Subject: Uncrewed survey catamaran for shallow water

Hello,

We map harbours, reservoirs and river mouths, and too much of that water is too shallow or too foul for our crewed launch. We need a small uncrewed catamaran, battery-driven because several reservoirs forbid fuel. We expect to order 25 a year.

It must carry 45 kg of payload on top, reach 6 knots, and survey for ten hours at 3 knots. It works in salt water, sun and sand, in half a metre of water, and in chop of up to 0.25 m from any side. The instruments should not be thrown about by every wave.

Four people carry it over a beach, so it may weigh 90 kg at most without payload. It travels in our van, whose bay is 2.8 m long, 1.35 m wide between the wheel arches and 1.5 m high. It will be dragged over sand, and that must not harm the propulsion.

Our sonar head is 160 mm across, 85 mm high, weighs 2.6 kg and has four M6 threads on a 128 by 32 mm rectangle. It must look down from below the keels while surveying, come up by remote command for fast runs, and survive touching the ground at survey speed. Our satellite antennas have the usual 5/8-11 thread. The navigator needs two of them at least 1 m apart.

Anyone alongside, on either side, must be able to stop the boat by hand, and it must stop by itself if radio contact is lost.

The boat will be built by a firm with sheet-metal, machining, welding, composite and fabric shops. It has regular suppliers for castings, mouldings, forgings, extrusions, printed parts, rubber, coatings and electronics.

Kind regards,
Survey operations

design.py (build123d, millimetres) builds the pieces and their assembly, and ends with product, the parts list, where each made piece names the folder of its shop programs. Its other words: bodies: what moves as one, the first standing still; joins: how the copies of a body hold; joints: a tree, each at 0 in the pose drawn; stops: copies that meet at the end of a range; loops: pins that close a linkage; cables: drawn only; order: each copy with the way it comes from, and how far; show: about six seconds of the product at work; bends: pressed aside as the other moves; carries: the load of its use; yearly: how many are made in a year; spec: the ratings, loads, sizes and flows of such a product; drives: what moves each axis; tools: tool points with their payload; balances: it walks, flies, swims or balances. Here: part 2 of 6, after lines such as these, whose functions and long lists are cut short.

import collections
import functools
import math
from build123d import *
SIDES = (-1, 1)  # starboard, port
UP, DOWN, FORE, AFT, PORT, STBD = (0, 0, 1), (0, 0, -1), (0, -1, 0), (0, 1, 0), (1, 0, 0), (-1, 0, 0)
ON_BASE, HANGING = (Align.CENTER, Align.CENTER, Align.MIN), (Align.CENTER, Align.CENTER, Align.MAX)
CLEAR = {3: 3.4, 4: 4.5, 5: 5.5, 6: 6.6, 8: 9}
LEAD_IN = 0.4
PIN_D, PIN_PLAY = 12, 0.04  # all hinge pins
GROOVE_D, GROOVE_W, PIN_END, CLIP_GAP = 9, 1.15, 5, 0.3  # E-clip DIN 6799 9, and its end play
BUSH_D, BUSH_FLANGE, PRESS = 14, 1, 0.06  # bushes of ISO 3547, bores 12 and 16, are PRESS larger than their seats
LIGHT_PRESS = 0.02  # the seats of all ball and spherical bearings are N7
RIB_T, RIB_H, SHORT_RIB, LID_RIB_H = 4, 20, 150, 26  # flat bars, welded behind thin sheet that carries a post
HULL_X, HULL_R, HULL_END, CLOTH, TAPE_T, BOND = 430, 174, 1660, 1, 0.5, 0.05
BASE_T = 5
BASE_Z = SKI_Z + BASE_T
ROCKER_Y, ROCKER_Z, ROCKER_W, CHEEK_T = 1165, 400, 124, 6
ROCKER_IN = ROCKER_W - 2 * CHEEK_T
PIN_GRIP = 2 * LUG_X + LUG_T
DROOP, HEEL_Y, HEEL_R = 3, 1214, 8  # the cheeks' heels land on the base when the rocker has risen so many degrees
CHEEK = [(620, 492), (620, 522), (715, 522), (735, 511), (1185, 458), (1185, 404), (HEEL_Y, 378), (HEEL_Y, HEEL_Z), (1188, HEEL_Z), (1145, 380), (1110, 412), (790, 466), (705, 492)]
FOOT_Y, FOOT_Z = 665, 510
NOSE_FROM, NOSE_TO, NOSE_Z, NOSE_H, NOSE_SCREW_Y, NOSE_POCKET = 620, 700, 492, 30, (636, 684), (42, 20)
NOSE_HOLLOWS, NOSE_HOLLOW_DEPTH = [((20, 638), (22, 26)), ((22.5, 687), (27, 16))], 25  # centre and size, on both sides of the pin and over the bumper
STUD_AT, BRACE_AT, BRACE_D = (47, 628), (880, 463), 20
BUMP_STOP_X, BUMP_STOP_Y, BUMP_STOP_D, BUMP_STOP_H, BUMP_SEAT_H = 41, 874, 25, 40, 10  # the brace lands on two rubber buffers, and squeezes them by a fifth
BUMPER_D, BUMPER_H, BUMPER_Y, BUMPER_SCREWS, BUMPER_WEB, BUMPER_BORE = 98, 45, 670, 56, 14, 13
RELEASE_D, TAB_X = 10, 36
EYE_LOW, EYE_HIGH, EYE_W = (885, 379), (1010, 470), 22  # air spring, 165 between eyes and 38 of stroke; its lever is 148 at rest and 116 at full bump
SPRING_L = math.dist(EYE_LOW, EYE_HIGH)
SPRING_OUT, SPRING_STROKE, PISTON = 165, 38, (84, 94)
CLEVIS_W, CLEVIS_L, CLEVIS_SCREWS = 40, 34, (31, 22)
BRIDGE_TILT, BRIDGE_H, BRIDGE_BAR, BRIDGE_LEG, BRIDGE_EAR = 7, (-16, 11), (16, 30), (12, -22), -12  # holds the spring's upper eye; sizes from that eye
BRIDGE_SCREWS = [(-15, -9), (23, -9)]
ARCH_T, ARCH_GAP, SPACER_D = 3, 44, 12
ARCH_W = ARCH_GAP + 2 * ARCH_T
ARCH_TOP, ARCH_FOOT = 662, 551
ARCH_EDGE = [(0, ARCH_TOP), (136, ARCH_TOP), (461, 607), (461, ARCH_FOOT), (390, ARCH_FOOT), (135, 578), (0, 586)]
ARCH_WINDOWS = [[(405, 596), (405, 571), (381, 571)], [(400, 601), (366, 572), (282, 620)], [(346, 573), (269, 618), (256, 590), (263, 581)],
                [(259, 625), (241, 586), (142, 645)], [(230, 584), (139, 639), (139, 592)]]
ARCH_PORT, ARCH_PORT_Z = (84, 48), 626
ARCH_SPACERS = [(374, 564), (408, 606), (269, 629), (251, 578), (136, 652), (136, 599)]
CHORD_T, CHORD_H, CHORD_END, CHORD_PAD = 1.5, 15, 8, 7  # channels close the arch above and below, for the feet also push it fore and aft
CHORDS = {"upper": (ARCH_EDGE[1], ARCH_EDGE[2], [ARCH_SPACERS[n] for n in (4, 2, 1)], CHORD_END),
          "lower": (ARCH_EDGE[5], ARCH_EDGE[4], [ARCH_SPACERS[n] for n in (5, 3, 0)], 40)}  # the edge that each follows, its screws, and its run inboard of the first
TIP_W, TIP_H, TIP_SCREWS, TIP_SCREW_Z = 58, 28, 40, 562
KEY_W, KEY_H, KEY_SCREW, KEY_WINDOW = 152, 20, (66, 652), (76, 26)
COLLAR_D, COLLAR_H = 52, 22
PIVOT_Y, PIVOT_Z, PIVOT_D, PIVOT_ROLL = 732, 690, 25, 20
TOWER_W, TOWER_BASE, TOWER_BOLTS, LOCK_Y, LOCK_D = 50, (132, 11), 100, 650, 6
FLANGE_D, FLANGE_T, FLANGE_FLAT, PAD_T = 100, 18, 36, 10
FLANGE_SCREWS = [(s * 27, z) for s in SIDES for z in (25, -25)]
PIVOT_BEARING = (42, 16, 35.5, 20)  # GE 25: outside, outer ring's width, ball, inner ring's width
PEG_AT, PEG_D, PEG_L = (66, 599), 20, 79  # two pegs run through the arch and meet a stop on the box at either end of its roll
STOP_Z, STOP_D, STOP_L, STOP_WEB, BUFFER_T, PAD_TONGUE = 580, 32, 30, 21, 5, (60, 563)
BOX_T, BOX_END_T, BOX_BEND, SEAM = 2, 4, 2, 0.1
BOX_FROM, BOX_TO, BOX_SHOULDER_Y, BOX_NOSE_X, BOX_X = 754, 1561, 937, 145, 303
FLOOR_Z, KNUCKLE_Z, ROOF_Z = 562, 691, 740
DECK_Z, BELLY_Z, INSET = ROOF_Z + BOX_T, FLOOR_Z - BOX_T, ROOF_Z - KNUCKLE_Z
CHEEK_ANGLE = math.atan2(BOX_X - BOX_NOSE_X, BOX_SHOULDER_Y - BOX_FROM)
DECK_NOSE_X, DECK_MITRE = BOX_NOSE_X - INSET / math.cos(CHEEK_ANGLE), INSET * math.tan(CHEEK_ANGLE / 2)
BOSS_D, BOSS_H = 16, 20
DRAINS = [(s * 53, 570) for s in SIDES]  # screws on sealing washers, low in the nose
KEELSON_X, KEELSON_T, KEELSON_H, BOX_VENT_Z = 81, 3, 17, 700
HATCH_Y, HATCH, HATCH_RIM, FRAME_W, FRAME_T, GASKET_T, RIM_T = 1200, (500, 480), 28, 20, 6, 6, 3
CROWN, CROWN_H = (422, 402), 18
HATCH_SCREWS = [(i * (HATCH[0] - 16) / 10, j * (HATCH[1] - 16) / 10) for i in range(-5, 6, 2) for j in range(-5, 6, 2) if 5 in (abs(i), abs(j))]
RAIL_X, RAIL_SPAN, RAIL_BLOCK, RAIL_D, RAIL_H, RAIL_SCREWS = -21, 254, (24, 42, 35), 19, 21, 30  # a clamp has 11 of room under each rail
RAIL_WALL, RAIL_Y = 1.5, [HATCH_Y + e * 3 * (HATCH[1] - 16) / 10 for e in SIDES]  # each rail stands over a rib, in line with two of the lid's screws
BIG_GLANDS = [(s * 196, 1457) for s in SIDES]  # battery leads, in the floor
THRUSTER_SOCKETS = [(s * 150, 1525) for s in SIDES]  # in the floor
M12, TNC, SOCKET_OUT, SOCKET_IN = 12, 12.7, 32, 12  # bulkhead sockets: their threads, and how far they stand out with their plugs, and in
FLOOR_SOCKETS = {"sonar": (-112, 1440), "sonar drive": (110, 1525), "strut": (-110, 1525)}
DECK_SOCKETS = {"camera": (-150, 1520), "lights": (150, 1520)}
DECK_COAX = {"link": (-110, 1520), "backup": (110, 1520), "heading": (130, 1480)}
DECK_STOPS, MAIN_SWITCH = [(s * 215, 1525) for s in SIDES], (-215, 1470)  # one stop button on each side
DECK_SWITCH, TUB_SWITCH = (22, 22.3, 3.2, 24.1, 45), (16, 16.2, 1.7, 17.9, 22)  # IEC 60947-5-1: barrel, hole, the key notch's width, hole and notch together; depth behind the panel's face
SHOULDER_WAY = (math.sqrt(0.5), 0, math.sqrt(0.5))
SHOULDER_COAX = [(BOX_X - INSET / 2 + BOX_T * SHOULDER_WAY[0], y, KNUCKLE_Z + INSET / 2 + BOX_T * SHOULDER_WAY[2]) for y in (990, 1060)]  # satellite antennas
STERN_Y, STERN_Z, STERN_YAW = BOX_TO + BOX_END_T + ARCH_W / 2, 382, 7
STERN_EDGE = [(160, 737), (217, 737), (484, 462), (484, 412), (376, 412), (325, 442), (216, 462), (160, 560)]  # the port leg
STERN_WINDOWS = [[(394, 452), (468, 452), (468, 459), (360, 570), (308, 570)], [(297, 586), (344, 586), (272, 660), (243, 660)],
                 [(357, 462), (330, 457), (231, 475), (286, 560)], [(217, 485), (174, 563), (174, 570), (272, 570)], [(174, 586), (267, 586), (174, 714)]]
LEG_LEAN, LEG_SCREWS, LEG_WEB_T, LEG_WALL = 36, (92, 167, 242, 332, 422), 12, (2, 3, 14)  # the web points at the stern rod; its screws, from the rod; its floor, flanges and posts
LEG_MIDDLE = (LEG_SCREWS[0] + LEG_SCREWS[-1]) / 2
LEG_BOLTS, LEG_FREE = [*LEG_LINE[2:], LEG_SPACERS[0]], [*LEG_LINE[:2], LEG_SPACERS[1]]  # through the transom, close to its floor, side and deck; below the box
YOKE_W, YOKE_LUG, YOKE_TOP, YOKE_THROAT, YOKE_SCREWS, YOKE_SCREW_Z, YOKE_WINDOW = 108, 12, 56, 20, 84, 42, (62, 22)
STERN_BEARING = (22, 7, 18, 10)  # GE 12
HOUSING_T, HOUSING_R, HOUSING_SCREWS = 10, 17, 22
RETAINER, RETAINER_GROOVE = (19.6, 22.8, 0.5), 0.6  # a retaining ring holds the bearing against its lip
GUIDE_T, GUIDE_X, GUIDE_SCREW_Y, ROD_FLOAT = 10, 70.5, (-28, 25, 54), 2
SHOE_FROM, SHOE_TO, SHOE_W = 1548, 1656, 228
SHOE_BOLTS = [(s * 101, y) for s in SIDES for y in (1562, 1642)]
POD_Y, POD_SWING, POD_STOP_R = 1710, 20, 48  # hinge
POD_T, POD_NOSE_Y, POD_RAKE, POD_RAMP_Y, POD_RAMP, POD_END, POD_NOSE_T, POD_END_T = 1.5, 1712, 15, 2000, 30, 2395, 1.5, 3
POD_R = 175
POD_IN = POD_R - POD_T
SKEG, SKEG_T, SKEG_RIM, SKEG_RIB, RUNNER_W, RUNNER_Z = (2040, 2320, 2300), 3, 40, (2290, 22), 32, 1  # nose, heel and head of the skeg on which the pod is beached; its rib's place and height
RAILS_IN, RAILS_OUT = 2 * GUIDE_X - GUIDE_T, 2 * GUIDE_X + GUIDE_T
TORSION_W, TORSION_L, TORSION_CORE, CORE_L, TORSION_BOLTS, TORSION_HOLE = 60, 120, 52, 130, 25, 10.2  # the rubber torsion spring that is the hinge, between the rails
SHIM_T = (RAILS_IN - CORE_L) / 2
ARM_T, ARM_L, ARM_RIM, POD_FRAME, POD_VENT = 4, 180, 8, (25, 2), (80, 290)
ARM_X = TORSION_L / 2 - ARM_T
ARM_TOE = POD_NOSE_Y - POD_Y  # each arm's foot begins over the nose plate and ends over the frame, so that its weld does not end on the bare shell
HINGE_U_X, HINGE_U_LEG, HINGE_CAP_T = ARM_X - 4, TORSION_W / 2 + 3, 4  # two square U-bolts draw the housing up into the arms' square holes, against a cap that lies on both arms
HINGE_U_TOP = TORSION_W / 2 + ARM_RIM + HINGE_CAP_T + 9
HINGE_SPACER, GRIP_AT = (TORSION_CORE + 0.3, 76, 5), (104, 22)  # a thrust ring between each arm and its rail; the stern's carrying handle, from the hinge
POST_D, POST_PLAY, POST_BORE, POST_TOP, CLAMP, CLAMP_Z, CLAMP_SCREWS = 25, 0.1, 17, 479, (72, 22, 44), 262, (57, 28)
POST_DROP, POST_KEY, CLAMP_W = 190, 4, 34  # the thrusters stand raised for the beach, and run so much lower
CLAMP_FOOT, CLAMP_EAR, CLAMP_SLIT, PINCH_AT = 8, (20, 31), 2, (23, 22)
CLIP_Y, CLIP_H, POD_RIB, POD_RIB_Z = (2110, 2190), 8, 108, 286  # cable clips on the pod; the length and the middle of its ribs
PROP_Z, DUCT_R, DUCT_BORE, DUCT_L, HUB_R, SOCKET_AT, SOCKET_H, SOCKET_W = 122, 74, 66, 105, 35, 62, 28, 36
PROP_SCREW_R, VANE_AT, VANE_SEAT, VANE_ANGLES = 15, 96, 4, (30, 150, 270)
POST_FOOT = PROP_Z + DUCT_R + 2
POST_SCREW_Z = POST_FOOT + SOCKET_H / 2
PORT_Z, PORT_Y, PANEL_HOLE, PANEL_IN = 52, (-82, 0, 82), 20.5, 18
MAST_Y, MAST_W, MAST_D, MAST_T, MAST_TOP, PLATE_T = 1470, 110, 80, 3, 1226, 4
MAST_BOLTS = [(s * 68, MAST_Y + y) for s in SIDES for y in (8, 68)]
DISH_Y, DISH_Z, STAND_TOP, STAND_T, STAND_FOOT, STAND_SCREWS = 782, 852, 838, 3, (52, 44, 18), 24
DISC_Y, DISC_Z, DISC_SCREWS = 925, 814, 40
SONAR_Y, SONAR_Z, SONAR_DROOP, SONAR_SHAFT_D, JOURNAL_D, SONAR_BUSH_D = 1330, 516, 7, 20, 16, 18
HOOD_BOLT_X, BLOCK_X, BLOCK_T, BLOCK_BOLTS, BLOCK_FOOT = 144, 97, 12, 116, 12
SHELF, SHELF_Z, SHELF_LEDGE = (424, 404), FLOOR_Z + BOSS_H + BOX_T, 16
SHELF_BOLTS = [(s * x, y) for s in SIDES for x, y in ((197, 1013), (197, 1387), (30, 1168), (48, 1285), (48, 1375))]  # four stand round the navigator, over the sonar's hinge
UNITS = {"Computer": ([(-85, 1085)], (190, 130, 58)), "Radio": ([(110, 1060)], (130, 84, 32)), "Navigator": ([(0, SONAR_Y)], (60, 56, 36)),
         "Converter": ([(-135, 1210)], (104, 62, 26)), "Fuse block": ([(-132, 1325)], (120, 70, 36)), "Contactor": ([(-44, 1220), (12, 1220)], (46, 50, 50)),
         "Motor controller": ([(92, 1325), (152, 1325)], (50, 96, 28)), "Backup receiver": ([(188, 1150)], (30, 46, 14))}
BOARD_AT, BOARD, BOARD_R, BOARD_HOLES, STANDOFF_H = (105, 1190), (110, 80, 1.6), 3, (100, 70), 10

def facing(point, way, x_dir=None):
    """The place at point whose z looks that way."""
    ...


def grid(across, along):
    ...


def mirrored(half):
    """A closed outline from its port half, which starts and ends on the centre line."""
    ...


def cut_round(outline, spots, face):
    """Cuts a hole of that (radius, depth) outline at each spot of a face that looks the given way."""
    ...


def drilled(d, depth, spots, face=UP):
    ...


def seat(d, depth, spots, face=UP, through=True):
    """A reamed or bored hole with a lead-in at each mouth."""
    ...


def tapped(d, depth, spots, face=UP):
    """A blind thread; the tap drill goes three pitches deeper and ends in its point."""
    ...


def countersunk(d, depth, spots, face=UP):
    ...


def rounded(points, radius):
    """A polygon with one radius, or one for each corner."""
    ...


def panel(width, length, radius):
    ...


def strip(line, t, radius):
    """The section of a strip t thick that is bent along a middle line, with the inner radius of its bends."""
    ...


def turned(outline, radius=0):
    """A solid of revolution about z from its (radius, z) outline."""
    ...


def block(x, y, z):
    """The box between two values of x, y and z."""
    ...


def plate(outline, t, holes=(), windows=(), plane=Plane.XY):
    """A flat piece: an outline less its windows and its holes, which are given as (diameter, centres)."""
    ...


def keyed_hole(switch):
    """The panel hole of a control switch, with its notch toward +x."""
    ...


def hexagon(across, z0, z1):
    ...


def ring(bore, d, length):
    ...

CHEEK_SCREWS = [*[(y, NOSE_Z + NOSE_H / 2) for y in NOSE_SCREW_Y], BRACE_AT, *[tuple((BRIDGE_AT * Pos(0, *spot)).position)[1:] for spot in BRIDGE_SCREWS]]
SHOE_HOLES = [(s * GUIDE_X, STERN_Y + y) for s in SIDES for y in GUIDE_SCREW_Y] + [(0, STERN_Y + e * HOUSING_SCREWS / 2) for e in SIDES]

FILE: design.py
def grooved_pin(grip, length):
    """A hinge pin along z with a groove for an E-clip on each side of its grip."""
    r, a = (PIN_D - PIN_PLAY) / 2, grip / 2 + CLIP_GAP
    half = [(r, a), (GROOVE_D / 2, a), (GROOVE_D / 2, a + GROOVE_W), (r, a + GROOVE_W), (r, length / 2 - 0.8), (r - 0.8, length / 2), (0, length / 2)]
    return turned([*[(x, -z) for x, z in half[::-1]], *half])


def make_cross_pin():
    return grooved_pin(PIN_GRIP, PIN_GRIP + 2 * PIN_END)


def make_clevis_pin():
    return grooved_pin(CLEVIS_W, CLEVIS_W + 2 * PIN_END)


def make_stop_pin():
    return grooved_pin(RAILS_OUT, RAILS_OUT + 2 * PIN_END)


ROD_GRIP = RAILS_OUT + 2 * ROD_FLOAT


def make_stern_rod():
    """Its grooves lie outside the rails, where it carries no load."""
    return grooved_pin(ROD_GRIP, ROD_GRIP + 2 * PIN_END)


def make_rocker_cheek():
    own = lambda spots: [(y - ROCKER_Y, z - ROCKER_Z) for y, z in spots]
    holes = [(CLEAR[6], own(CHEEK_SCREWS)), (BUSH_D, [(0, 0)])]
    return plate(rounded(own(CHEEK), [2, 2, 10, 10, 6, 15, 6, HEEL_R, 15, 15, 20, 60, 30]), CHEEK_T, holes, plane=Plane.YZ)


def make_rocker_nose():
    """Built about the foot of the arch, on its own underside."""
    front, length = NOSE_FROM - FOOT_Y, NOSE_TO - NOSE_FROM
    with BuildPart() as part:
        with BuildSketch():
            with Locations((0, front + length / 2)):
                Rectangle(ROCKER_IN, length)
        extrude(amount=NOSE_H)
        extrude(panel(*NOSE_POCKET, 5.5), NOSE_H, mode=Mode.SUBTRACT)
        for (x, y), size in NOSE_HOLLOWS:
            for s in SIDES:
                extrude(Pos(s * x, y - FOOT_Y) * panel(*size, 5.5), NOSE_HOLLOW_DEPTH, mode=Mode.SUBTRACT)
        seat(RELEASE_D, length, [(0, front, FOOT_Z - NOSE_Z)], FORE)
        tapped(4, 9, [(TAB_X, front, FOOT_Z - NOSE_Z)], FORE)
        tapped(5, 9, [(s * STUD_AT[0], STUD_AT[1] - FOOT_Y, 0) for s in SIDES], DOWN)
        tapped(6, 16, [(s * BUMPER_SCREWS / 2, BUMPER_Y - FOOT_Y, 0) for s in SIDES], DOWN)
        for s in SIDES:
            tapped(6, 12, [(s * ROCKER_IN / 2, y - FOOT_Y, NOSE_H / 2) for y in NOSE_SCREW_Y], (s, 0, 0))
    return part.part


def spacer(d, length, depth):
    """A round spacer from z = 0, tapped M6 at both ends."""
    with BuildPart() as part:
        Cylinder(d / 2, length, align=ON_BASE)
        chamfer(part.edges().filter_by(GeomType.CIRCLE), LEAD_IN)
        tapped(6, depth, [(0, 0, length)])
        tapped(6, depth, [(0, 0, 0)], DOWN)
    return part.part


def make_rocker_brace():
    return spacer(BRACE_D, ROCKER_IN, 15)


def make_spring_bridge():
    """Spans the rocker, about the spring's upper eye; its ears hold the pin close beside that eye."""
    x, (front, back), (leg, toe), (low, high) = ROCKER_IN / 2, BRIDGE_BAR, BRIDGE_LEG, BRIDGE_H
    half = [(EYE_W / 2, front), (EYE_W / 2, BRIDGE_EAR), (CLEVIS_W / 2, BRIDGE_EAR), (CLEVIS_W / 2, front), (x - leg, front), (x - leg, toe), (x, toe), (x, back)]
    radii = [4.5, 2, 2, 4.5, 4.5, 2, 1, 1]
    with BuildPart() as part:
        extrude(Pos(0, 0, low) * rounded(mirrored(half), radii + radii[::-1]), high - low, dir=UP)
        seat(PIN_D, ROCKER_IN, [(x, 0, 0)], PORT)
        for s in SIDES:
            tapped(6, leg, [(s * x, y, z) for y, z in BRIDGE_SCREWS], (s, 0, 0))
    return part.part


def make_bump_stop():
    with BuildPart() as part:
        Cylinder(BUMP_STOP_D / 2, BUMP_STOP_H, align=ON_BASE)
        fillet(part.edges().group_by(Axis.Z)[-1], 3)
        drilled(5, 8, [(0, 0, 0)], DOWN)
    return part.part


def make_bumper():
    with BuildPart() as part:
        Cylinder(BUMPER_D / 2, BUMPER_H, align=ON_BASE)
        fillet(part.edges().group_by(Axis.Z)[-1], 24)
        cut_round([(BUMPER_BORE / 2, 0), (BUMPER_BORE / 2, BUMPER_H - BUMPER_WEB), (CLEAR[6] / 2, BUMPER_H - BUMPER_WEB), (CLEAR[6] / 2, BUMPER_H)], [(s * BUMPER_SCREWS / 2, 0, BUMPER_H) for s in SIDES], UP)
    return part.part


def spring_eye(z):
    with BuildPart() as part:
        with Locations((0, 0, z)):
            Cylinder(11, EYE_W - 0.2, rotation=(0, 90, 0))
            chamfer(part.edges().filter_by(GeomType.CIRCLE), 3)
            Cylinder(PIN_D / 2 + 0.01, EYE_W, rotation=(0, 90, 0), mode=Mode.SUBTRACT)
    return part.part


def make_spring_damper():
    """The air spring's damper tube and piston, from the lower eye."""
    with BuildPart() as part:
        add(turned([(0, 8), (7, 8), (7, 24), (13, 30), (13, PISTON[0]), (17.9, PISTON[0]), (17.9, PISTON[1]), (0, PISTON[1])]))
        add(spring_eye(0))
    return part.part


def make_spring_can():
    """The air can, whose two ends stop the piston; its valve looks up between the rocker's cheeks."""
    low, high = PISTON[0] - (SPRING_OUT - SPRING_L), PISTON[1] + SPRING_STROKE - (SPRING_OUT - SPRING_L)
    with BuildPart() as part:
        add(turned([(13.05, low - 12), (18, low - 12), (21, low - 6), (21, high + 4), (8, high + 10), (8, SPRING_L - 8), (0, SPRING_L - 8), (0, high), (18, high), (18, low), (13.05, low)]))
        add(spring_eye(SPRING_L))
        add(Solid.make_cylinder(4, 16, Plane((0, 19, high - 3), z_dir=AFT)))
    return part.part


def make_release_pin():
    """A ball-lock pin along -z with its button and pull ring."""
    grip, r = NOSE_TO - NOSE_FROM, RELEASE_D / 2 - 0.03
    with BuildPart() as part:
        add(turned([(0, -grip - 8), (r - 1, -grip - 8), (r, -grip - 7), (r, 0), (8.5, 0), (8.5, 12), (4, 12), (4, 16), (0, 16)]))
        with Locations((0, r - 1, -grip - 1.6)):
            Sphere(1.6)
        with Locations((7, -4, 7)):
            Torus(14, 1)
    return part.part


def make_lanyard_tab():
    return plate(Pos(8, 0) * RectangleRounded(30, 12, 3), 1, [(CLEAR[4], [(0, 0)]), (4, [(17, 0)])])


def make_stern_shoe():
    own = lambda spots: [(x, y - STERN_Y) for x, y in spots]
    outline = Pos(0, (SHOE_FROM + SHOE_TO) / 2 - STERN_Y) * RectangleRounded(SHOE_W, SHOE_TO - SHOE_FROM, 10)
    windows = [Pos(s * x, 12) * RectangleRounded(width, length, 8) for s in SIDES for x, width, length in ((35, 38, 76), (93, 22, 52))]
    with BuildPart() as part:
        add(plate(outline, BASE_T, [(CLEAR[6], own(SHOE_BOLTS))], windows))
        countersunk(5, BASE_T, [(*p, 0) for p in own(SHOE_HOLES)], DOWN)
    return part.part


def make_guide_rail():
    """Its slot lets the stern rod yaw but not roll; its tail carries the core of the pod's hinge, and the stop pin."""
    foot, hinge = BASE_Z - STERN_Z, POD_Y - STERN_Y
    tail, heel = hinge + POD_STOP_R + 15, SHOE_TO - STERN_Y
    yaw = math.radians(STERN_YAW)
    travel = (GUIDE_X + GUIDE_T / 2) * math.tan(yaw) + (PIN_D - PIN_PLAY) / 2 * (1 / math.cos(yaw) - 1)
    with BuildPart() as part:
        with BuildSketch(Plane.YZ):
            add(rounded([(-38, foot), (heel, foot), (heel + 16, -14), (tail, -14), (tail, 16), (-38, 16)], [1, 0, 20, 12, 12, 6]))
            SlotCenterToCenter(2 * travel, PIN_D + 0.06, mode=Mode.SUBTRACT)
        extrude(amount=GUIDE_T / 2, both=True)
        seat(PIN_D, GUIDE_T, [(GUIDE_T / 2, hinge + POD_STOP_R, 0)], PORT)
        drilled(TORSION_HOLE, GUIDE_T, [(GUIDE_T / 2, hinge + e * TORSION_BOLTS / 2, 0) for e in SIDES], PORT)
        tapped(5, 13, [(0, y, foot) for y in GUIDE_SCREW_Y], DOWN)
    return part.part


def make_ball_housing():
    foot, (d, width, _, _) = BASE_Z - STERN_Z, STERN_BEARING
    with BuildPart() as part:
        with BuildSketch(Plane.YZ):
            Circle(HOUSING_R)
            Rectangle(2 * HOUSING_R, -foot, align=(Align.CENTER, Align.MAX))
        extrude(amount=HOUSING_T / 2, both=True)
        seat(d - LIGHT_PRESS, (HOUSING_T + width) / 2, [(HOUSING_T / 2, 0, 0)], PORT, through=False)
        drilled(d - 2, HOUSING_T, [(HOUSING_T / 2, 0, 0)], PORT)
        drilled(RETAINER[1], RETAINER_GROOVE, [(width / 2, 0, 0)], STBD)
        tapped(5, 9, [(0, e * HOUSING_SCREWS / 2, foot) for e in SIDES], DOWN)
    return part.part


def make_retainer():
    with BuildPart() as part:
        add(ring(*RETAINER))
        add(block((0, RETAINER[1]), (-2, 2), (0, RETAINER[2])), mode=Mode.SUBTRACT)
    return part.part


def make_stern_yoke():
    inner = YOKE_W / 2 - YOKE_LUG
    with BuildPart() as part:
        extrude(Plane.XZ * rounded(mirrored([(inner, YOKE_THROAT), (inner, -14), (YOKE_W / 2, -14), (YOKE_W / 2, YOKE_TOP)]), [8.5, 1, 1, 4, 4, 1, 1, 8.5]), ARCH_GAP / 2, both=True)
        extrude(Plane.XZ * Pos(0, (YOKE_THROAT + YOKE_TOP) / 2) * panel(*YOKE_WINDOW, 8.5), ARCH_GAP / 2, both=True, mode=Mode.SUBTRACT)
        seat(16, YOKE_W, [(YOKE_W / 2, 0, 0)], PORT)
        for e in SIDES:
            tapped(6, 15, [(s * YOKE_SCREWS / 2, e * ARCH_GAP / 2, YOKE_SCREW_Z) for s in SIDES], (0, e, 0))
    return part.part


def make_yoke_bush():
    """Pressed into a lug of the yoke from inside; its nose bears on the ball."""
    nose, lug, r = STERN_BEARING[3] / 2 + 0.1, YOKE_W / 2 - YOKE_LUG, PIN_D / 2 + 0.025
    return turned([(r, nose), (7.6, nose), (7.6, 11), (10, 17), (10, lug), (8.03, lug), (8.03, lug + 8.4), (7.6, lug + 9), (r, lug + 9)])


# ---------------------------------------------------------------- arches and pivot

TIP_HOLES = [(s * HULL_X + e * TIP_SCREWS / 2, TIP_SCREW_Z) for s in SIDES for e in SIDES]
ARCH_SPACER_HOLES = [(s * x, z) for s in SIDES for x, z in ARCH_SPACERS]
ARCH_HOLES = ARCH_SPACER_HOLES + TIP_HOLES + [(s * KEY_SCREW[0], KEY_SCREW[1]) for s in SIDES]
PEG_HOLES = [(s * PEG_AT[0], PEG_AT[1]) for s in SIDES]
LEG_YOKE = [(HULL_X + e * YOKE_SCREWS / 2, STERN_Z + YOKE_SCREW_Z) for e in SIDES]


def both_sides(spots):
    return [(s * x, z) for s in SIDES for x, z in spots]


def truss(edge, radii, windows, holes, z0, more=()):
    """An arch plate across x, from y = 0 forward, with a pad of metal round each screw."""
    own = lambda spots: [(x, z - z0) for x, z in spots]
    with BuildSketch() as lights:
        for window in windows:
            add(rounded(own(window), 2))
        with Locations(*own(holes)):
            Circle(7.5, mode=Mode.SUBTRACT)
    return plate(rounded(own(edge), radii), ARCH_T, [(CLEAR[6], own(holes))], [lights.sketch, *more], Plane.XZ)


def make_arch_plate(rear=False):
    """The roll pegs are screwed to the front plate and pass through the rear one."""
    port, radii = Pos(0, ARCH_PORT_Z - PIVOT_Z) * RectangleRounded(*ARCH_PORT, 11), [0, 40, 36, 4, 40, 0, 600]
    pegs = [Pos(x, z - PIVOT_Z) * Circle((PEG_D + 0.3 if rear else CLEAR[6]) / 2) for x, z in PEG_HOLES]
    windows = [[(s * x, z) for x, z in window] for window in ARCH_WINDOWS for s in SIDES]
    return truss(mirrored(ARCH_EDGE), radii + radii[-2:0:-1], windows, ARCH_HOLES, PIVOT_Z, [port, *pegs])


def make_stern_truss():
    """One of the two plates of a stern leg; turned over, it serves the other leg."""
    return truss(STERN_EDGE, [8, 15, 30, 5, 15, 60, 20, 60], STERN_WINDOWS, LEG_BOLTS + LEG_FREE + LEG_YOKE, STERN_Z)


def make_stern_web():
    """Stands between a leg's plates and carries the fore-and-aft loads to the transom; x runs away from the stern rod."""
    (floor, flange, post), screws = LEG_WALL, [run - LEG_MIDDLE for run in LEG_SCREWS]
    with BuildPart() as part:
        Box(screws[-1] - screws[0] + post, ARCH_GAP, LEG_WEB_T)
        with BuildSketch(Plane.XY.offset(floor - LEG_WEB_T / 2)):
            for a, b in zip(screws, screws[1:]):
                with Locations(((a + b) / 2, 0)):
                    RectangleRounded(b - a - post, ARCH_GAP - 2 * flange, 8)
        extrude(amount=LEG_WEB_T, mode=Mode.SUBTRACT)
        for e in SIDES:
            tapped(6, 15, [(x, e * ARCH_GAP / 2, 0) for x in screws], (0, e, 0))
    return part.part


def chord_place(name):
    """On the port half of the arch: x runs outward along that edge, and z into the arch."""
    (x0, z0), (x1, z1) = CHORDS[name][:2]
    along = Vector(x1 - x0, 0, z1 - z0).normalized()
    return facing((x0, 0, z0), along.cross(Vector(FORE if name == "upper" else AFT)), along)


def make_arch_chord(name):
    """A channel whose flanges lie behind the plates' chords, and are clamped between plates and spacers."""
    screws = [Plane(chord_place(name)).to_local_coords(Vector(x, 0, z)) for x, z in CHORDS[name][2]]
    y, first, last = (ARCH_GAP - CHORD_T) / 2, screws[0].X - CHORDS[name][3], screws[-1].X + CHORD_END
    with BuildPart() as part:
        extrude(Plane.YZ.offset(first) * strip([(-y, 2 * CHORD_H), (-y, CHORD_T / 2), (y, CHORD_T / 2), (y, 2 * CHORD_H)], CHORD_T, CHORD_T), last - first, dir=PORT)
        with BuildSketch(Plane.XZ):
            Polygon((first, 0), (last, 0), (last, CHORD_H), (first, CHORD_H), align=None)
            for screw, start in zip(screws, [first, *[screw.X - CHORD_END for screw in screws[1:]]]):
                end, top = screw.X + CHORD_END, screw.Z + CHORD_PAD
                add(rounded([(start, 0), (end, 0), (end, top), (start, top)], [0, 0, CHORD_PAD, CHORD_PAD]))
        extrude(amount=ARCH_GAP, both=True, mode=Mode.INTERSECT)
        drilled(CLEAR[6], ARCH_GAP, [(screw.X, ARCH_GAP / 2, screw.Z) for screw in screws], AFT)
    return part.part


def make_arch_spacer():
    return spacer(SPACER_D, ARCH_GAP - 2 * CHORD_T, 15)


def make_stern_spacer():
    return spacer(SPACER_D, ARCH_GAP, 15)


def make_roll_peg():
    return spacer(PEG_D, PEG_L, 15)


def make_tip_block():
    with BuildPart() as part:
        Box(TIP_W, ARCH_GAP, TIP_H, align=ON_BASE)
        drilled(10, TIP_H, [(0, 0, TIP_H)])
        for e in SIDES:
            tapped(6, 15, [(s * TIP_SCREWS / 2, e * ARCH_GAP / 2, TIP_SCREW_Z - ARCH_FOOT) for s in SIDES], (0, e, 0))
    return part.part


def make_key_block():
    """Lies between the arch's plates under the pivot tower."""
    with BuildPart() as part:
        Box(KEY_W, ARCH_GAP, KEY_H, align=HANGING)
        extrude(panel(*KEY_WINDOW, 6.5), KEY_H, dir=DOWN, mode=Mode.SUBTRACT)
        drilled(6, KEY_H, [(s * TOWER_BOLTS / 2, 0, 0) for s in SIDES])
        for e in SIDES:
            tapped(6, 15, [(s * KEY_SCREW[0], e * ARCH_GAP / 2, KEY_SCREW[1] - ARCH_TOP) for s in SIDES], (0, e, 0))
    return part.part


def make_foot_collar():
    """Locks the rod end under the arch's tip."""
    r = COLLAR_D / 2
    with BuildPart() as part:
        add(turned([(5, 0), (r - 0.5, 0), (r, 0.5), (r, 14), (10, COLLAR_H), (5, COLLAR_H)]))
        drilled(5, 8, [(0, -r, 7)], FORE)  # for a pin spanner
    return part.part


def make_rod_end():
    with BuildPart() as part:
        Cylinder(14, 9, rotation=(90, 0, 0))
        with Locations((0, 0, 12)):
            Cylinder(4.4, 8, align=ON_BASE)
        with Locations((0, 0, 17)):
            Cylinder(5, 48, align=ON_BASE)
        Sphere(10.03, mode=Mode.SUBTRACT)
    return part.part


def make_pivot_tower():
    (width, base), foot, r = TOWER_BASE, ARCH_TOP - PIVOT_Z, TOWER_W / 2
    with BuildPart() as part:
        with BuildSketch(Plane.XZ):
            add(rounded(mirrored([(width / 2, foot), (width / 2, foot + base), (r, foot + base), (r, 0)]), [0, 1, 10.5, 0, 0, 10.5, 1, 0]))
            Circle(r)
        extrude(amount=ARCH_W / 2, both=True)
        seat(PIVOT_D, ARCH_W, [(0, -ARCH_W / 2, 0)], FORE)
        drilled(LOCK_D + 0.1, TOWER_W, [(r, LOCK_Y - FOOT_Y, 0)], PORT)
        drilled(CLEAR[6], base, [(s * TOWER_BOLTS / 2, 0, foot + base) for s in SIDES])
    return part.part


def make_pivot_shaft():
    """Along z from the bearing's centre, its head behind."""
    r, head, tip = (PIVOT_D - PIN_PLAY) / 2, -PIVOT_BEARING[3] / 2, PIVOT_Y - FOOT_Y + ARCH_W / 2 + 1
    with BuildPart() as part:
        add(turned([(9, head - 3), (14.5, head - 3), (14.5, head), (r, head), (r, tip - 1), (r - 1, tip), (9, tip)]))
        drilled(LOCK_D + 0.1, PIVOT_D, [(PIVOT_D / 2, 0, PIVOT_Y - LOCK_Y)], PORT)
    return part.part


SLEEVE_L = PIVOT_Y - PIVOT_BEARING[3] / 2 - FOOT_Y - ARCH_W / 2 - 0.3


def make_pivot_sleeve():
    r = PIVOT_D / 2 + 0.1
    return turned([(r, 0), (14.5, 0), (14.5, 5), (18, 12), (18, SLEEVE_L), (r, SLEEVE_L)])


def flange_outline(grow):
    with BuildSketch() as shape:
        Circle(FLANGE_D / 2 + grow)
        Rectangle(2 * FLANGE_D, 2 * (FLANGE_FLAT + grow), mode=Mode.INTERSECT)
        fillet(shape.vertices().filter_by(lambda v: abs(v.Y) > 1), 8 + grow)
    return shape.sketch


def make_pivot_flange():
    """From its back (z = 0) forward; the bearing goes in from behind, against a lip."""
    d, width, _, _ = PIVOT_BEARING
    with BuildPart() as part:
        extrude(flange_outline(0), FLANGE_T)
        seat(d - LIGHT_PRESS, width, [(0, 0, 0)], DOWN, through=False)
        drilled(d - 4, FLANGE_T, [(0, 0, FLANGE_T)])
        countersunk(6, FLANGE_T, [(*p, FLANGE_T) for p in FLANGE_SCREWS])
    return part.part


def make_pivot_pad():
    """Carries the pivot's flange, and on its tongue the roll stop."""
    width, foot = PAD_TONGUE
    with BuildSketch() as outline:
        add(flange_outline(4))
        RectangleRounded(width, PIVOT_Z - foot, 6, align=(Align.CENTER, Align.MAX))
    return plate(outline.sketch, PAD_T, [(PIVOT_BEARING[0] - 4, [(0, 0)]), (6, FLANGE_SCREWS), (8, [(0, STOP_Z - PIVOT_Z)])])


BAIL_D, BAIL_X, BAIL_OUT, BAIL_DROP = 2.4, TOWER_W / 2 + 4, 14, 31


def make_lock_pin():
    """Along x; its head bears on the tower, and is drilled for the bail's hinge."""
    x = TOWER_W / 2
    with BuildPart() as part:
        add(Rot(0, 90, 0) * turned([(0, -x - 11), (2, -x - 11), (LOCK_D / 2, -x - 9), (LOCK_D / 2, x), (5, x), (5, x + 9), (0, x + 9)]))
        drilled(BAIL_D + 0.1, 10, [(BAIL_X, -5, 0)], FORE)
    return part.part


def make_lock_bail():
    """The square spring bail in front of the tower: one end is hooked through the pin's head, and the eye at the other is sprung over its tip."""
    x, out, drop, eye = BAIL_X, -BAIL_OUT, -BAIL_DROP, (LOCK_D + BAIL_D + 0.1) / 2
    with BuildPart() as part:
        with BuildLine() as bail:
            FilletPolyline((-x, -eye, 0), (-x, out, 0), (-x, out, drop), (x, out, drop), (x, out, 0), (x, 9, 0), (x, 9, -6), radius=4)
        with BuildSketch(Plane((-x, -eye, 0), z_dir=FORE)):
            Circle(BAIL_D / 2)
        sweep(path=bail.line)
        add(Solid.make_torus(eye, BAIL_D / 2 + 0.02, Plane((-x, 0, 0), x_dir=AFT, z_dir=PORT)))
    return part.part


def make_roll_stop():
    with BuildPart() as part:
        Cylinder(STOP_D / 2, STOP_L, align=ON_BASE)
        chamfer(part.edges().filter_by(GeomType.CIRCLE), LEAD_IN)
        cut_round([(7, 0), (7, STOP_L - STOP_WEB), (CLEAR[8] / 2, STOP_L - STOP_WEB), (CLEAR[8] / 2, STOP_L)], [(0, 0, STOP_L)], UP)
    return part.part


# ---------------------------------------------------------------- centre box

KNEE = BOX_BEND * math.tan(math.pi / 8)  # how far a bend of 45 degrees begins before its corner


def shoulder(plane, length, gap, start, end, inset):
    """A bend of 45 degrees along the plane's x, toward its -z, and the flange beyond it, whose far edge is shorter by start and end."""
    run = inset * math.sqrt(2)
    with BuildPart() as part:
        with BuildSketch(Plane.XZ.offset(KNEE)):
            with Locations((gap, 0)):
                Rectangle(length - 2 * gap, BOX_T, align=Align.MIN)
        revolve(axis=Axis((0, -KNEE, -BOX_BEND), STBD), revolution_arc=45)
        slope = Plane(Rot(-45, 0, 0))
        extrude(slope * rounded([(gap, KNEE), (length - gap, KNEE), (length - gap - end, run), (gap + start, run)], 0), BOX_T, dir=slope.z_dir)
    return plane * part.part


def wall(a, b, start, end, side):
    """A wall of the box from a to b in plan, with its sloping shoulder. Built about the middle of the floor's front edge."""
    a, b = (Vector(x, y - BOX_FROM, KNUCKLE_Z - FLOOR_Z) for x, y in (a, b))
    along, length = (b - a).normalized(), (b - a).length
    plane = Plane(a, x_dir=along, z_dir=along.cross(Vector(UP)))
    with BuildPart() as part:
        add(plane * block((SEAM, length - SEAM), (FLOOR_Z - KNUCKLE_Z, -KNEE), (0, BOX_T)))
        add(shoulder(plane, length, SEAM, start, end, INSET))
        if side < 0:
            mirror(about=Plane.YZ, mode=Mode.REPLACE)
    return part.part


def make_box_cheek(side):
    return wall((BOX_NOSE_X, BOX_FROM), (BOX_X, BOX_SHOULDER_Y), -INSET * math.tan(CHEEK_ANGLE), DECK_MITRE, side)


def make_box_side(side):
    with BuildPart() as part:
        add(wall((BOX_X, BOX_SHOULDER_Y), (BOX_X, BOX_TO), DECK_MITRE, 0, side))
        if side > 0:
            drilled(TNC + 0.3, 2 * BOX_T, [Vector(spot) - Vector(0, BOX_FROM, FLOOR_Z) for spot in SHOULDER_COAX], SHOULDER_WAY)
    return part.part


def box_end(wide, narrow, holes):
    own = lambda spots: [(x, z - FLOOR_Z) for x, z in spots]
    return plate(rounded(own(mirrored([(wide, FLOOR_Z), (wide, KNUCKLE_Z), (narrow, ROOF_Z)])), 0), BOX_END_T, [(d, own(spots)) for d, spots in holes], plane=Plane.XZ)

def make_box_nose():
    return box_end(BOX_NOSE_X, DECK_NOSE_X, [(5, DRAINS)])


def make_box_transom():
    return box_end(BOX_X, BOX_X - INSET, [(CLEAR[6], both_sides(LEG_BOLTS)), (PANEL_HOLE, [(0, BOX_VENT_Z)])])


def in_box(spots):
    return [(x, y - BOX_FROM) for x, y in spots]


BLOCK_HOLES = [(s * BLOCK_X, SONAR_Y + e * BLOCK_BOLTS / 2) for s in SIDES for e in SIDES]
HOOD_HOLES = [(s * HOOD_BOLT_X, SONAR_Y - BLOCK_BOLTS / 2) for s in SIDES]
STAND_HOLES = [(0, DISH_Y + e * STAND_SCREWS / 2) for e in SIDES]
DISC_HOLES = [(s * DISC_SCREWS / 2, DISC_Y) for s in SIDES]
DECK_HOLES = MAST_BOLTS + STAND_HOLES + DISC_HOLES
OPENING = tuple(v - 2 * HATCH_RIM for v in HATCH)


def make_box_floor():
    edge = [(BOX_NOSE_X - 1, BOX_FROM - BOX_END_T), (BOX_X + BOX_T, BOX_SHOULDER_Y - 1), (BOX_X + BOX_T, BOX_TO + BOX_END_T)]
    holes = [(CLEAR[5], in_box(BLOCK_HOLES + HOOD_HOLES)), (PANEL_HOLE, in_box(BIG_GLANDS + THRUSTER_SOCKETS)), (M12 + 0.5, in_box(FLOOR_SOCKETS.values()))]
    return plate(rounded(in_box(mirrored(edge)), 1), BOX_T, holes)


def make_box_deck():
    edge = [(DECK_NOSE_X, BOX_FROM), (BOX_X - INSET, BOX_SHOULDER_Y + DECK_MITRE), (BOX_X - INSET, BOX_TO)]
    hatch = Pos(0, HATCH_Y - BOX_FROM) * RectangleRounded(OPENING[0] - 10, OPENING[1] - 10, 10)
    holes = [(CLEAR[5], DECK_HOLES), (M12 + 0.5, DECK_SOCKETS.values()), (TNC + 0.3, DECK_COAX.values())]
    switches = [Pos(spot) * keyed_hole(DECK_SWITCH) for spot in in_box([*DECK_STOPS, MAIN_SWITCH])]
    return plate(rounded(in_box(mirrored(edge)), 0), BOX_T, [(d, in_box(spots)) for d, spots in holes], [hatch, *switches])


def make_rib(length):
    """Along x, hanging from z = 0"""
    return plate(rounded(mirrored([(length / 2, 0), (length / 2, -8), (length / 2 - 16, -RIB_H)]), [0, 3, 10, 10, 3, 0]), RIB_T, plane=Plane.XZ)


def make_keelson():
    """Runs along the floor beside the sonar's bosses, then rises to the deck beside the mast's"""
    length, height, head, snipe = BOX_TO - BOX_FROM, ROOF_Z - FLOOR_Z, MAST_Y - 20 - BOX_FROM, 5
    outline = [(snipe, 0), (length - snipe, 0), (length, snipe), (length, height - snipe), (length - snipe, height), (head, height), (head, height - 20), (head + 50, KEELSON_H), (0, KEELSON_H), (0, snipe)]
    window = [(head + 62, 30), (length - 16, 30), (length - 16, height - 24), (head + 24, height - 24)]
    return plate(rounded(outline, [0, 0, 0, 0, 0, 0, 20, 30, 0, 0]), KEELSON_T, windows=[rounded(window, 12)], plane=Plane.YZ)


def make_boss():
    """A blind nut, welded behind a sheet so that the screw's hole stays watertight. Its mouth is at z = 0"""
    with BuildPart() as part:
        Cylinder(BOSS_D / 2, BOSS_H, align=HANGING)
        chamfer(part.edges().filter_by(GeomType.CIRCLE), LEAD_IN)
        tapped(5, 13, [(0, 0, 0)])
    return part.part


def make_vent_boss():
    with BuildPart() as part:
        Cylinder(BOSS_D / 2, 12, align=HANGING)
        chamfer(part.edges().filter_by(GeomType.CIRCLE), LEAD_IN)
        Hole(4)
    return part.part


def make_pod_vent():
    with BuildPart() as part:
        add(hexagon(14, 0, 7))
        Cylinder(4, 12, align=HANGING)
    return part.part


def hatch_ring(t, hole, width=FRAME_W):
    return plate(RectangleRounded(*HATCH, 8), t, [(hole, HATCH_SCREWS)], [RectangleRounded(*[v - 2 * width for v in HATCH], 15)])


def make_hatch_frame():
    return hatch_ring(FRAME_T, 4)


def make_hatch_gasket():
    return hatch_ring(GASKET_T, 8.2)


def make_lid_rim():
    return hatch_ring(RIM_T, CLEAR[4], HATCH_RIM)


RAIL_FEET = [(RAIL_X + s * RAIL_SPAN / 2, y) for s in SIDES for y in RAIL_Y]
RAIL_HOLES = [(x, y + e * RAIL_SCREWS / 2) for x, y in RAIL_FEET for e in SIDES]


def make_lid_crown():
    """Its four open corners are welded shut together with the rim."""
    with BuildPart() as part:
        Box(CROWN[0] - 2 * KNEE, CROWN[1] - 2 * KNEE, BOX_T, align=ON_BASE)
        for k in range(4):
            length, out = CROWN[k % 2], CROWN[1 - k % 2] / 2
            add(shoulder(Plane(Rot(0, 0, 90 * k) * Pos(-length / 2, out)), length, KNEE, -CROWN_H - 0.5, -CROWN_H - 0.5, CROWN_H))
        drilled(CLEAR[5], BOX_T, [(x, y - HATCH_Y, BOX_T) for x, y in RAIL_HOLES])
    return part.part


def make_lid_rib():
    """Runs under the crown and down both slopes, and stands on the rim"""
    x, ledge = CROWN[0] / 2, OPENING[0] / 2 - SEAM
    half = [(x, 0), (x + CROWN_H - 1, 1 - CROWN_H), (x + CROWN_H - 1, -CROWN_H), (ledge, -CROWN_H), (ledge, -CROWN_H - RIM_T), (RAIL_SPAN / 2, -LID_RIB_H)]
    radii = [BOX_BEND + 1, 0, 0, 0, 1, 200]
    return plate(rounded(mirrored(half), radii + radii[::-1]), RIB_T, plane=Plane.XZ)


def make_rail_block():
    width, length, height = RAIL_BLOCK
    with BuildPart() as part:
        extrude(Plane.YZ * rounded([(-length / 2, 0), (length / 2, 0), (length / 2, height), (-length / 2, height)], [0, 0, 4, 4]), width / 2, both=True)
        seat(RAIL_D + 0.1, width, [(width / 2, 0, RAIL_H)], PORT)
        tapped(5, 12, [(0, e * RAIL_SCREWS / 2, 0) for e in SIDES], DOWN)
    return part.part


def make_rail_tube():
    return ring(RAIL_D - 2 * RAIL_WALL, RAIL_D, RAIL_SPAN + RAIL_BLOCK[0])


def unit_screws(name):
    """Where a unit is screwed to the tray, from its own centre: at all corners if it is large, else at two."""
    width, length, _ = UNITS[name][1]
    corners = grid(width - 16, length - 16)
    return corners if width > 120 else corners[::3]


UNIT_HOLES = [(x + dx, y + dy) for name, (centres, _) in UNITS.items() for x, y in centres for dx, dy in unit_screws(name)]
BOARD_POSTS = [(BOARD_AT[0] + x, BOARD_AT[1] + y) for x, y in grid(*BOARD_HOLES)]


def make_electronics_tray():
    """Open under the board and the larger units, whose cases stiffen it"""
    own = lambda spots: [(x, y - HATCH_Y) for x, y in spots]
    covered = [(BOARD_AT, BOARD), *[(centres[0], size) for centres, size in UNITS.values() if size[0] > 100]]
    windows = [Pos(x, y - HATCH_Y) * RectangleRounded(size[0] - 2 * SHELF_LEDGE, size[1] - 2 * SHELF_LEDGE, 10) for (x, y), size in covered]
    return plate(RectangleRounded(*SHELF, 12), BOX_T, [(CLEAR[5], own(SHELF_BOLTS)), (CLEAR[4], own(UNIT_HOLES)), (4.2, own(BOARD_POSTS))], windows)


def make_unit(name, fins=0):
    """A bought electronic unit: a case with tapped feet, cooling fins, and sockets or studs on top."""
    width, length, height = UNITS[name][1]
    with BuildPart() as part:
        extrude(panel(width, length, 4), height)
        for k in range(fins):
            x = (k - (fins - 1) / 2) * 10
            add(block((x - 3, x + 3), (-length / 2, length / 2 - 30), (height - 12, height)), mode=Mode.SUBTRACT)
        with Locations(*[(x, y, height) for x, y in TERMINALS[name].values()]):
            Cylinder(6, TERMINAL_H, align=ON_BASE)
        drilled(4, 9, [(x, y, 0) for x, y in unit_screws(name)], DOWN)
    return part.part


TERMINAL_H = 8
FUSE_ROWS = {20: ("starboard pack", "port pack", "stop", "starboard minus", "port minus"), 0: ("main switch", "data", "sense"), -20: ("converter", "sonar drive", "switched", "starboard", "port")}
TERMINALS = {"Computer": {pole: (22 * n - 77, 50) for n, pole in enumerate(("supply", "packs", "camera", "sonar", "navigator", "radio", "board", "antenna"))},
             "Radio": {"computer": (-45, 25), "antenna": (45, 25)}, "Navigator": {"computer": (-16, -14), "fore": (16, -14), "aft": (0, 14)},
             "Converter": {"in": (-30, 15), "computer": (0, -15), "board": (30, 15)},
             "Fuse block": {pole: (24 * n - 48, y) for y, poles in FUSE_ROWS.items() for n, pole in enumerate(poles)},
             "Contactor": {"in": (-12, 14), "out": (12, 14), "coil": (-12, -14), "next coil": (12, -14)},
             "Motor controller": {"supply": (-10, -12), "minus": (10, 8), "signal": (10, -32), "motor": (0, 32)}, "Backup receiver": {"antenna": (0, 12), "board": (0, -12)}}


def make_control_board():
    return plate(RectangleRounded(*BOARD[:2], BOARD_R), BOARD[2], [(3.2, grid(*BOARD_HOLES))])


# ---------------------------------------------------------------- pods and thrusters

POD_NOSE_PLANE = Plane((0, POD_R * math.tan(math.radians(POD_RAKE)), 0), x_dir=PORT, z_dir=Vector(FORE).rotate(Axis.X, POD_RAKE))
POD_RAMP_PLANE = Plane((0, POD_RAMP_Y - POD_NOSE_Y, -POD_R), x_dir=PORT, z_dir=Vector(DOWN).rotate(Axis.X, POD_RAMP))
POD_END_PLANE = Plane((0, POD_END - POD_NOSE_Y, 0), x_dir=PORT, z_dir=AFT)
CLAMP_HOLES = [(x, CLAMP_Z + z) for x, z in grid(*CLAMP_SCREWS)]


@functools.cache
def pod_room():
    """The pod's inside, about its axis: a tube with a raked nose, a ramp that leads water to the thruster, and a transom."""
    with BuildPart() as part:
        add(Solid.make_cylinder(POD_IN, POD_END - POD_NOSE_Y + 10, Plane((0, -10, 0), x_dir=DOWN, z_dir=AFT)))
        for plane in (POD_NOSE_PLANE, POD_RAMP_PLANE):
            split(bisect_by=plane, keep=Keep.BOTTOM)
    return part.part


def make_pod_shell():
    with BuildPart() as part:
        thicken(pod_room().faces().filter_by(GeomType.CYLINDER)[0], POD_T)
    return part.part


def pod_end(plane, t, holes=()):
    with BuildPart() as part:
        extrude(max(pod_room().faces().filter_by(GeomType.PLANE), key=lambda f: f.normal_at().dot(plane.z_dir)), t, dir=plane.z_dir)
        for d, spots in holes:
            drilled(d, t, [(x, plane.origin.Y, z - POD_R) for x, z in spots], FORE)
    return part.part


def make_pod_nose():
    return pod_end(POD_NOSE_PLANE, POD_NOSE_T)


def make_pod_ramp():
    return pod_end(POD_RAMP_PLANE, POD_T)


def make_pod_transom():
    return pod_end(POD_END_PLANE, POD_END_T, [(CLEAR[5], CLAMP_HOLES), (CLEAR[8], [POD_VENT])])


def make_pod_frame():
    """A ring inside the shell, under the ends of the arms"""
    return ring(2 * (POD_IN - POD_FRAME[0]), 2 * (POD_IN - SEAM), POD_FRAME[1])


def under_ramp(y):
    """The height of the ramp's outside over the keel."""
    slope = math.radians(POD_RAMP)
    return (y - POD_RAMP_Y) * math.tan(slope) - POD_T / math.cos(slope)


def make_pod_skeg():
    """Carries the keel line aft to the thruster, so that the raised duct stays clear of the beach. Built about the foot of the ramp."""
    (nose, heel, head), foot = SKEG, RUNNER_Z + SKEG_T
    outline = rounded([(y - POD_RAMP_Y, z) for y, z in ((nose, foot), (heel, foot), (head, under_ramp(head)), (nose, under_ramp(nose)))], 0)
    with BuildSketch() as window:
        add(outline)
        offset(amount=-SKEG_RIM, kind=Kind.INTERSECTION)
        fillet(window.vertices(), 10)
    return plate(outline, SKEG_T, windows=[window.sketch], plane=Plane.YZ)


def make_skeg_runner():
    return plate(SlotOverall(SKEG[1] - SKEG[0] + 12, RUNNER_W, rotation=90), SKEG_T)


def make_skeg_rib():
    """Stands across the inside of the ramp over the skeg's head, and reaches the shell on both sides."""
    x, height = POD_IN - 0.5, SKEG_RIB[1]
    return plate(rounded(mirrored([(x - 4, 0), (x, 4), (x, height)]), 0), SKEG_T, plane=Plane.XZ)


def make_torsion_housing():
    with BuildPart() as part:
        extrude(panel(TORSION_W, TORSION_W, 6), TORSION_L / 2, both=True)
        Hole(TORSION_CORE / 2 + 0.05)
    return part.part


CORE_HOLES = [(e * TORSION_BOLTS / 2, 0) for e in SIDES]


def make_torsion_core():
    with BuildPart() as part:
        Cylinder(TORSION_CORE / 2, CORE_L)
        chamfer(part.edges().filter_by(GeomType.CIRCLE), 1)
        with PolarLocations(TORSION_BOLTS / 2, 4):
            Hole(5)
    return part.part


def make_hinge_shim():
    """Goes in after the core, as thick as the gap that is left."""
    return plate(RectangleRounded(TORSION_BOLTS + 22, 28, 5), SHIM_T, [(TORSION_HOLE + 0.3, CORE_HOLES)])


def make_hinge_u_bolt():
    leg, top = HINGE_U_LEG, HINGE_U_TOP
    with BuildPart() as part:
        with BuildLine(Plane.YZ) as path:
            FilletPolyline((-leg, top), (-leg, -leg), (leg, -leg), (leg, top), radius=8)
        with BuildSketch(Plane((0, -leg, top))):
            Circle(3)
        sweep(path=path.line)
    return part.part


HINGE_U_HOLES = grid(2 * HINGE_U_X, 2 * HINGE_U_LEG)


def make_hinge_cap():
    return plate(RectangleRounded(TORSION_L, 2 * HINGE_U_LEG + 16, 4), HINGE_CAP_T, [(CLEAR[6], HINGE_U_HOLES)], [RectangleRounded(2 * HINGE_U_X - 20, 2 * HINGE_U_LEG - 10, 8)])


def make_hinge_spacer():
    return ring(*HINGE_SPACER)


def make_pod_arm():
    """About the pod's hinge, whose housing is drawn against the top of its square hole; the stop pin runs in its curved slot."""
    foot, slot = POD_R + math.sqrt(POD_R**2 - ARM_X**2) - STERN_Z, PIN_D + 0.6
    swing = POD_SWING - math.degrees((slot - PIN_D + PIN_PLAY) / 2 / POD_STOP_R)
    r = TORSION_W / 2 + ARM_RIM
    outline = rounded([(-r, r), (-r, -r), (ARM_TOE, foot), (ARM_L, foot), (ARM_L, foot + 10), (GRIP_AT[0] + 12, r)], [4, 14, 2, 2, 4, 20])
    square, window = Pos(0, -0.2) * panel(TORSION_W + 0.4, TORSION_W + 0.4, 5.8), rounded([(72, foot + 15), (150, foot + 15), (120, 6), (72, 6)], 8)
    return plate(outline, ARM_T, [(CLEAR[6], [GRIP_AT])], [square, window, SlotArc(CenterArc((0, 0), POD_STOP_R, -swing, 2 * swing), slot)], Plane.YZ)


def make_rub_strip():
    return plate(SlotOverall(230, 14), 6)


def make_post_clamp():
    """A slit collar on a foot, about the post's axis; two screws draw its ears together."""
    (width, depth, height), (ears, reach), foot = CLAMP, CLAMP_EAR, CLAMP_FOOT - CLAMP[1]
    pinch = [(PINCH_AT[0], e * PINCH_AT[1] / 2) for e in SIDES]
    with BuildPart() as part:
        outline = mirrored([(width / 2, -depth), (width / 2, foot), (CLAMP_W / 2, foot), (CLAMP_W / 2, 7), (ears / 2, 16), (ears / 2, reach)])
        extrude(rounded(outline, [1, 1, 6.5, 12, 10, 2, 2, 10, 12, 6.5, 1, 1]), height / 2, both=True)
        seat(POST_D, height, [(0, 0, height / 2)])
        add(block((-CLAMP_SLIT / 2, CLAMP_SLIT / 2), (0, reach), (-height, height)), mode=Mode.SUBTRACT)
        drilled(CLEAR[5], CLAMP_FOOT, [(x, -depth, z) for x, z in grid(*CLAMP_SCREWS)], FORE)
        drilled(CLEAR[5], ears / 2, [(ears / 2, y, z) for y, z in pinch], PORT)
        drilled(5, ears / 2, [(-ears / 2, y, z) for y, z in pinch], STBD)
        drilled(POST_KEY, CLAMP_W / 2, [(CLAMP_W / 2, 0, 0)], PORT)
    return part.part


def make_cable_clip(cable, on_pod=False):
    """A bonded saddle, which follows the face that it sits on; the cable snaps in from above."""
    foot, x = -2 if on_pod else BOND, cable / 2 + 2
    with BuildPart() as part:
        extrude(Plane.XZ * rounded(mirrored([(14, foot), (14, 2.5), (x, 2.5), (x, CLIP_H + x)]), [0, 0, 0, 3, 3, 0, 0, 0]), 8, both=True)
        if on_pod:
            add(Solid.make_cylinder(POD_R + BOND, 20, Plane((0, -10, -POD_R), z_dir=AFT)), mode=Mode.SUBTRACT)
        drilled(cable + 0.4, 16, [(0, 8, CLIP_H)], AFT)
        add(block((-0.4 * cable, 0.4 * cable), (-8, 8), (CLIP_H, CLIP_H + x)), mode=Mode.SUBTRACT)
    return part.part


POST_SLOT_Z, POST_SLOT_W = CLAMP_Z - POST_FOOT + POST_DROP / 2, POST_KEY + 0.2


def make_thruster_post():
    """The clamp's key screw runs in its slot, which keeps the thruster straight and ends its travel."""
    with BuildPart() as part:
        add(ring(POST_BORE, POST_D - POST_PLAY, POST_TOP - POST_FOOT))
        chamfer(part.edges().filter_by(GeomType.CIRCLE).group_by(SortBy.RADIUS)[-1], 0.8)
        drilled(5, POST_D, [(POST_D / 2, 0, POST_SCREW_Z - POST_FOOT)], PORT)
        with BuildSketch(Plane.YZ):
            with Locations((0, POST_SLOT_Z)):
                SlotOverall(POST_DROP + POST_KEY, POST_SLOT_W, rotation=90)
        extrude(amount=POST_D, mode=Mode.SUBTRACT)
    return part.part


def cone(r, base, tip):
    """A streamlined cone about z."""
    with BuildPart() as part:
        with BuildSketch(Plane.XZ):
            with BuildLine():
                Polyline((0, tip), (0, base), (r, base))
                Bezier((r, base), (r, base + 0.55 * (tip - base)), (0.35 * r, tip), (0, tip))
            make_face()
        revolve(axis=Axis.Z)
    return part.part


def vanes(z, chord, t, reach):
    return [extrude(Plane(Rot(0, 0, a) * Pos(HUB_R - 8, 0, z) * Rot(0, 90, 0)) * panel(chord, t, 0.45 * t), reach - HUB_R + 8, mode=Mode.PRIVATE) for a in VANE_ANGLES]


def radial(angle, r, z):
    way = Vector(PORT).rotate(Axis.Z, angle)
    return way * r + Vector(0, 0, z), way
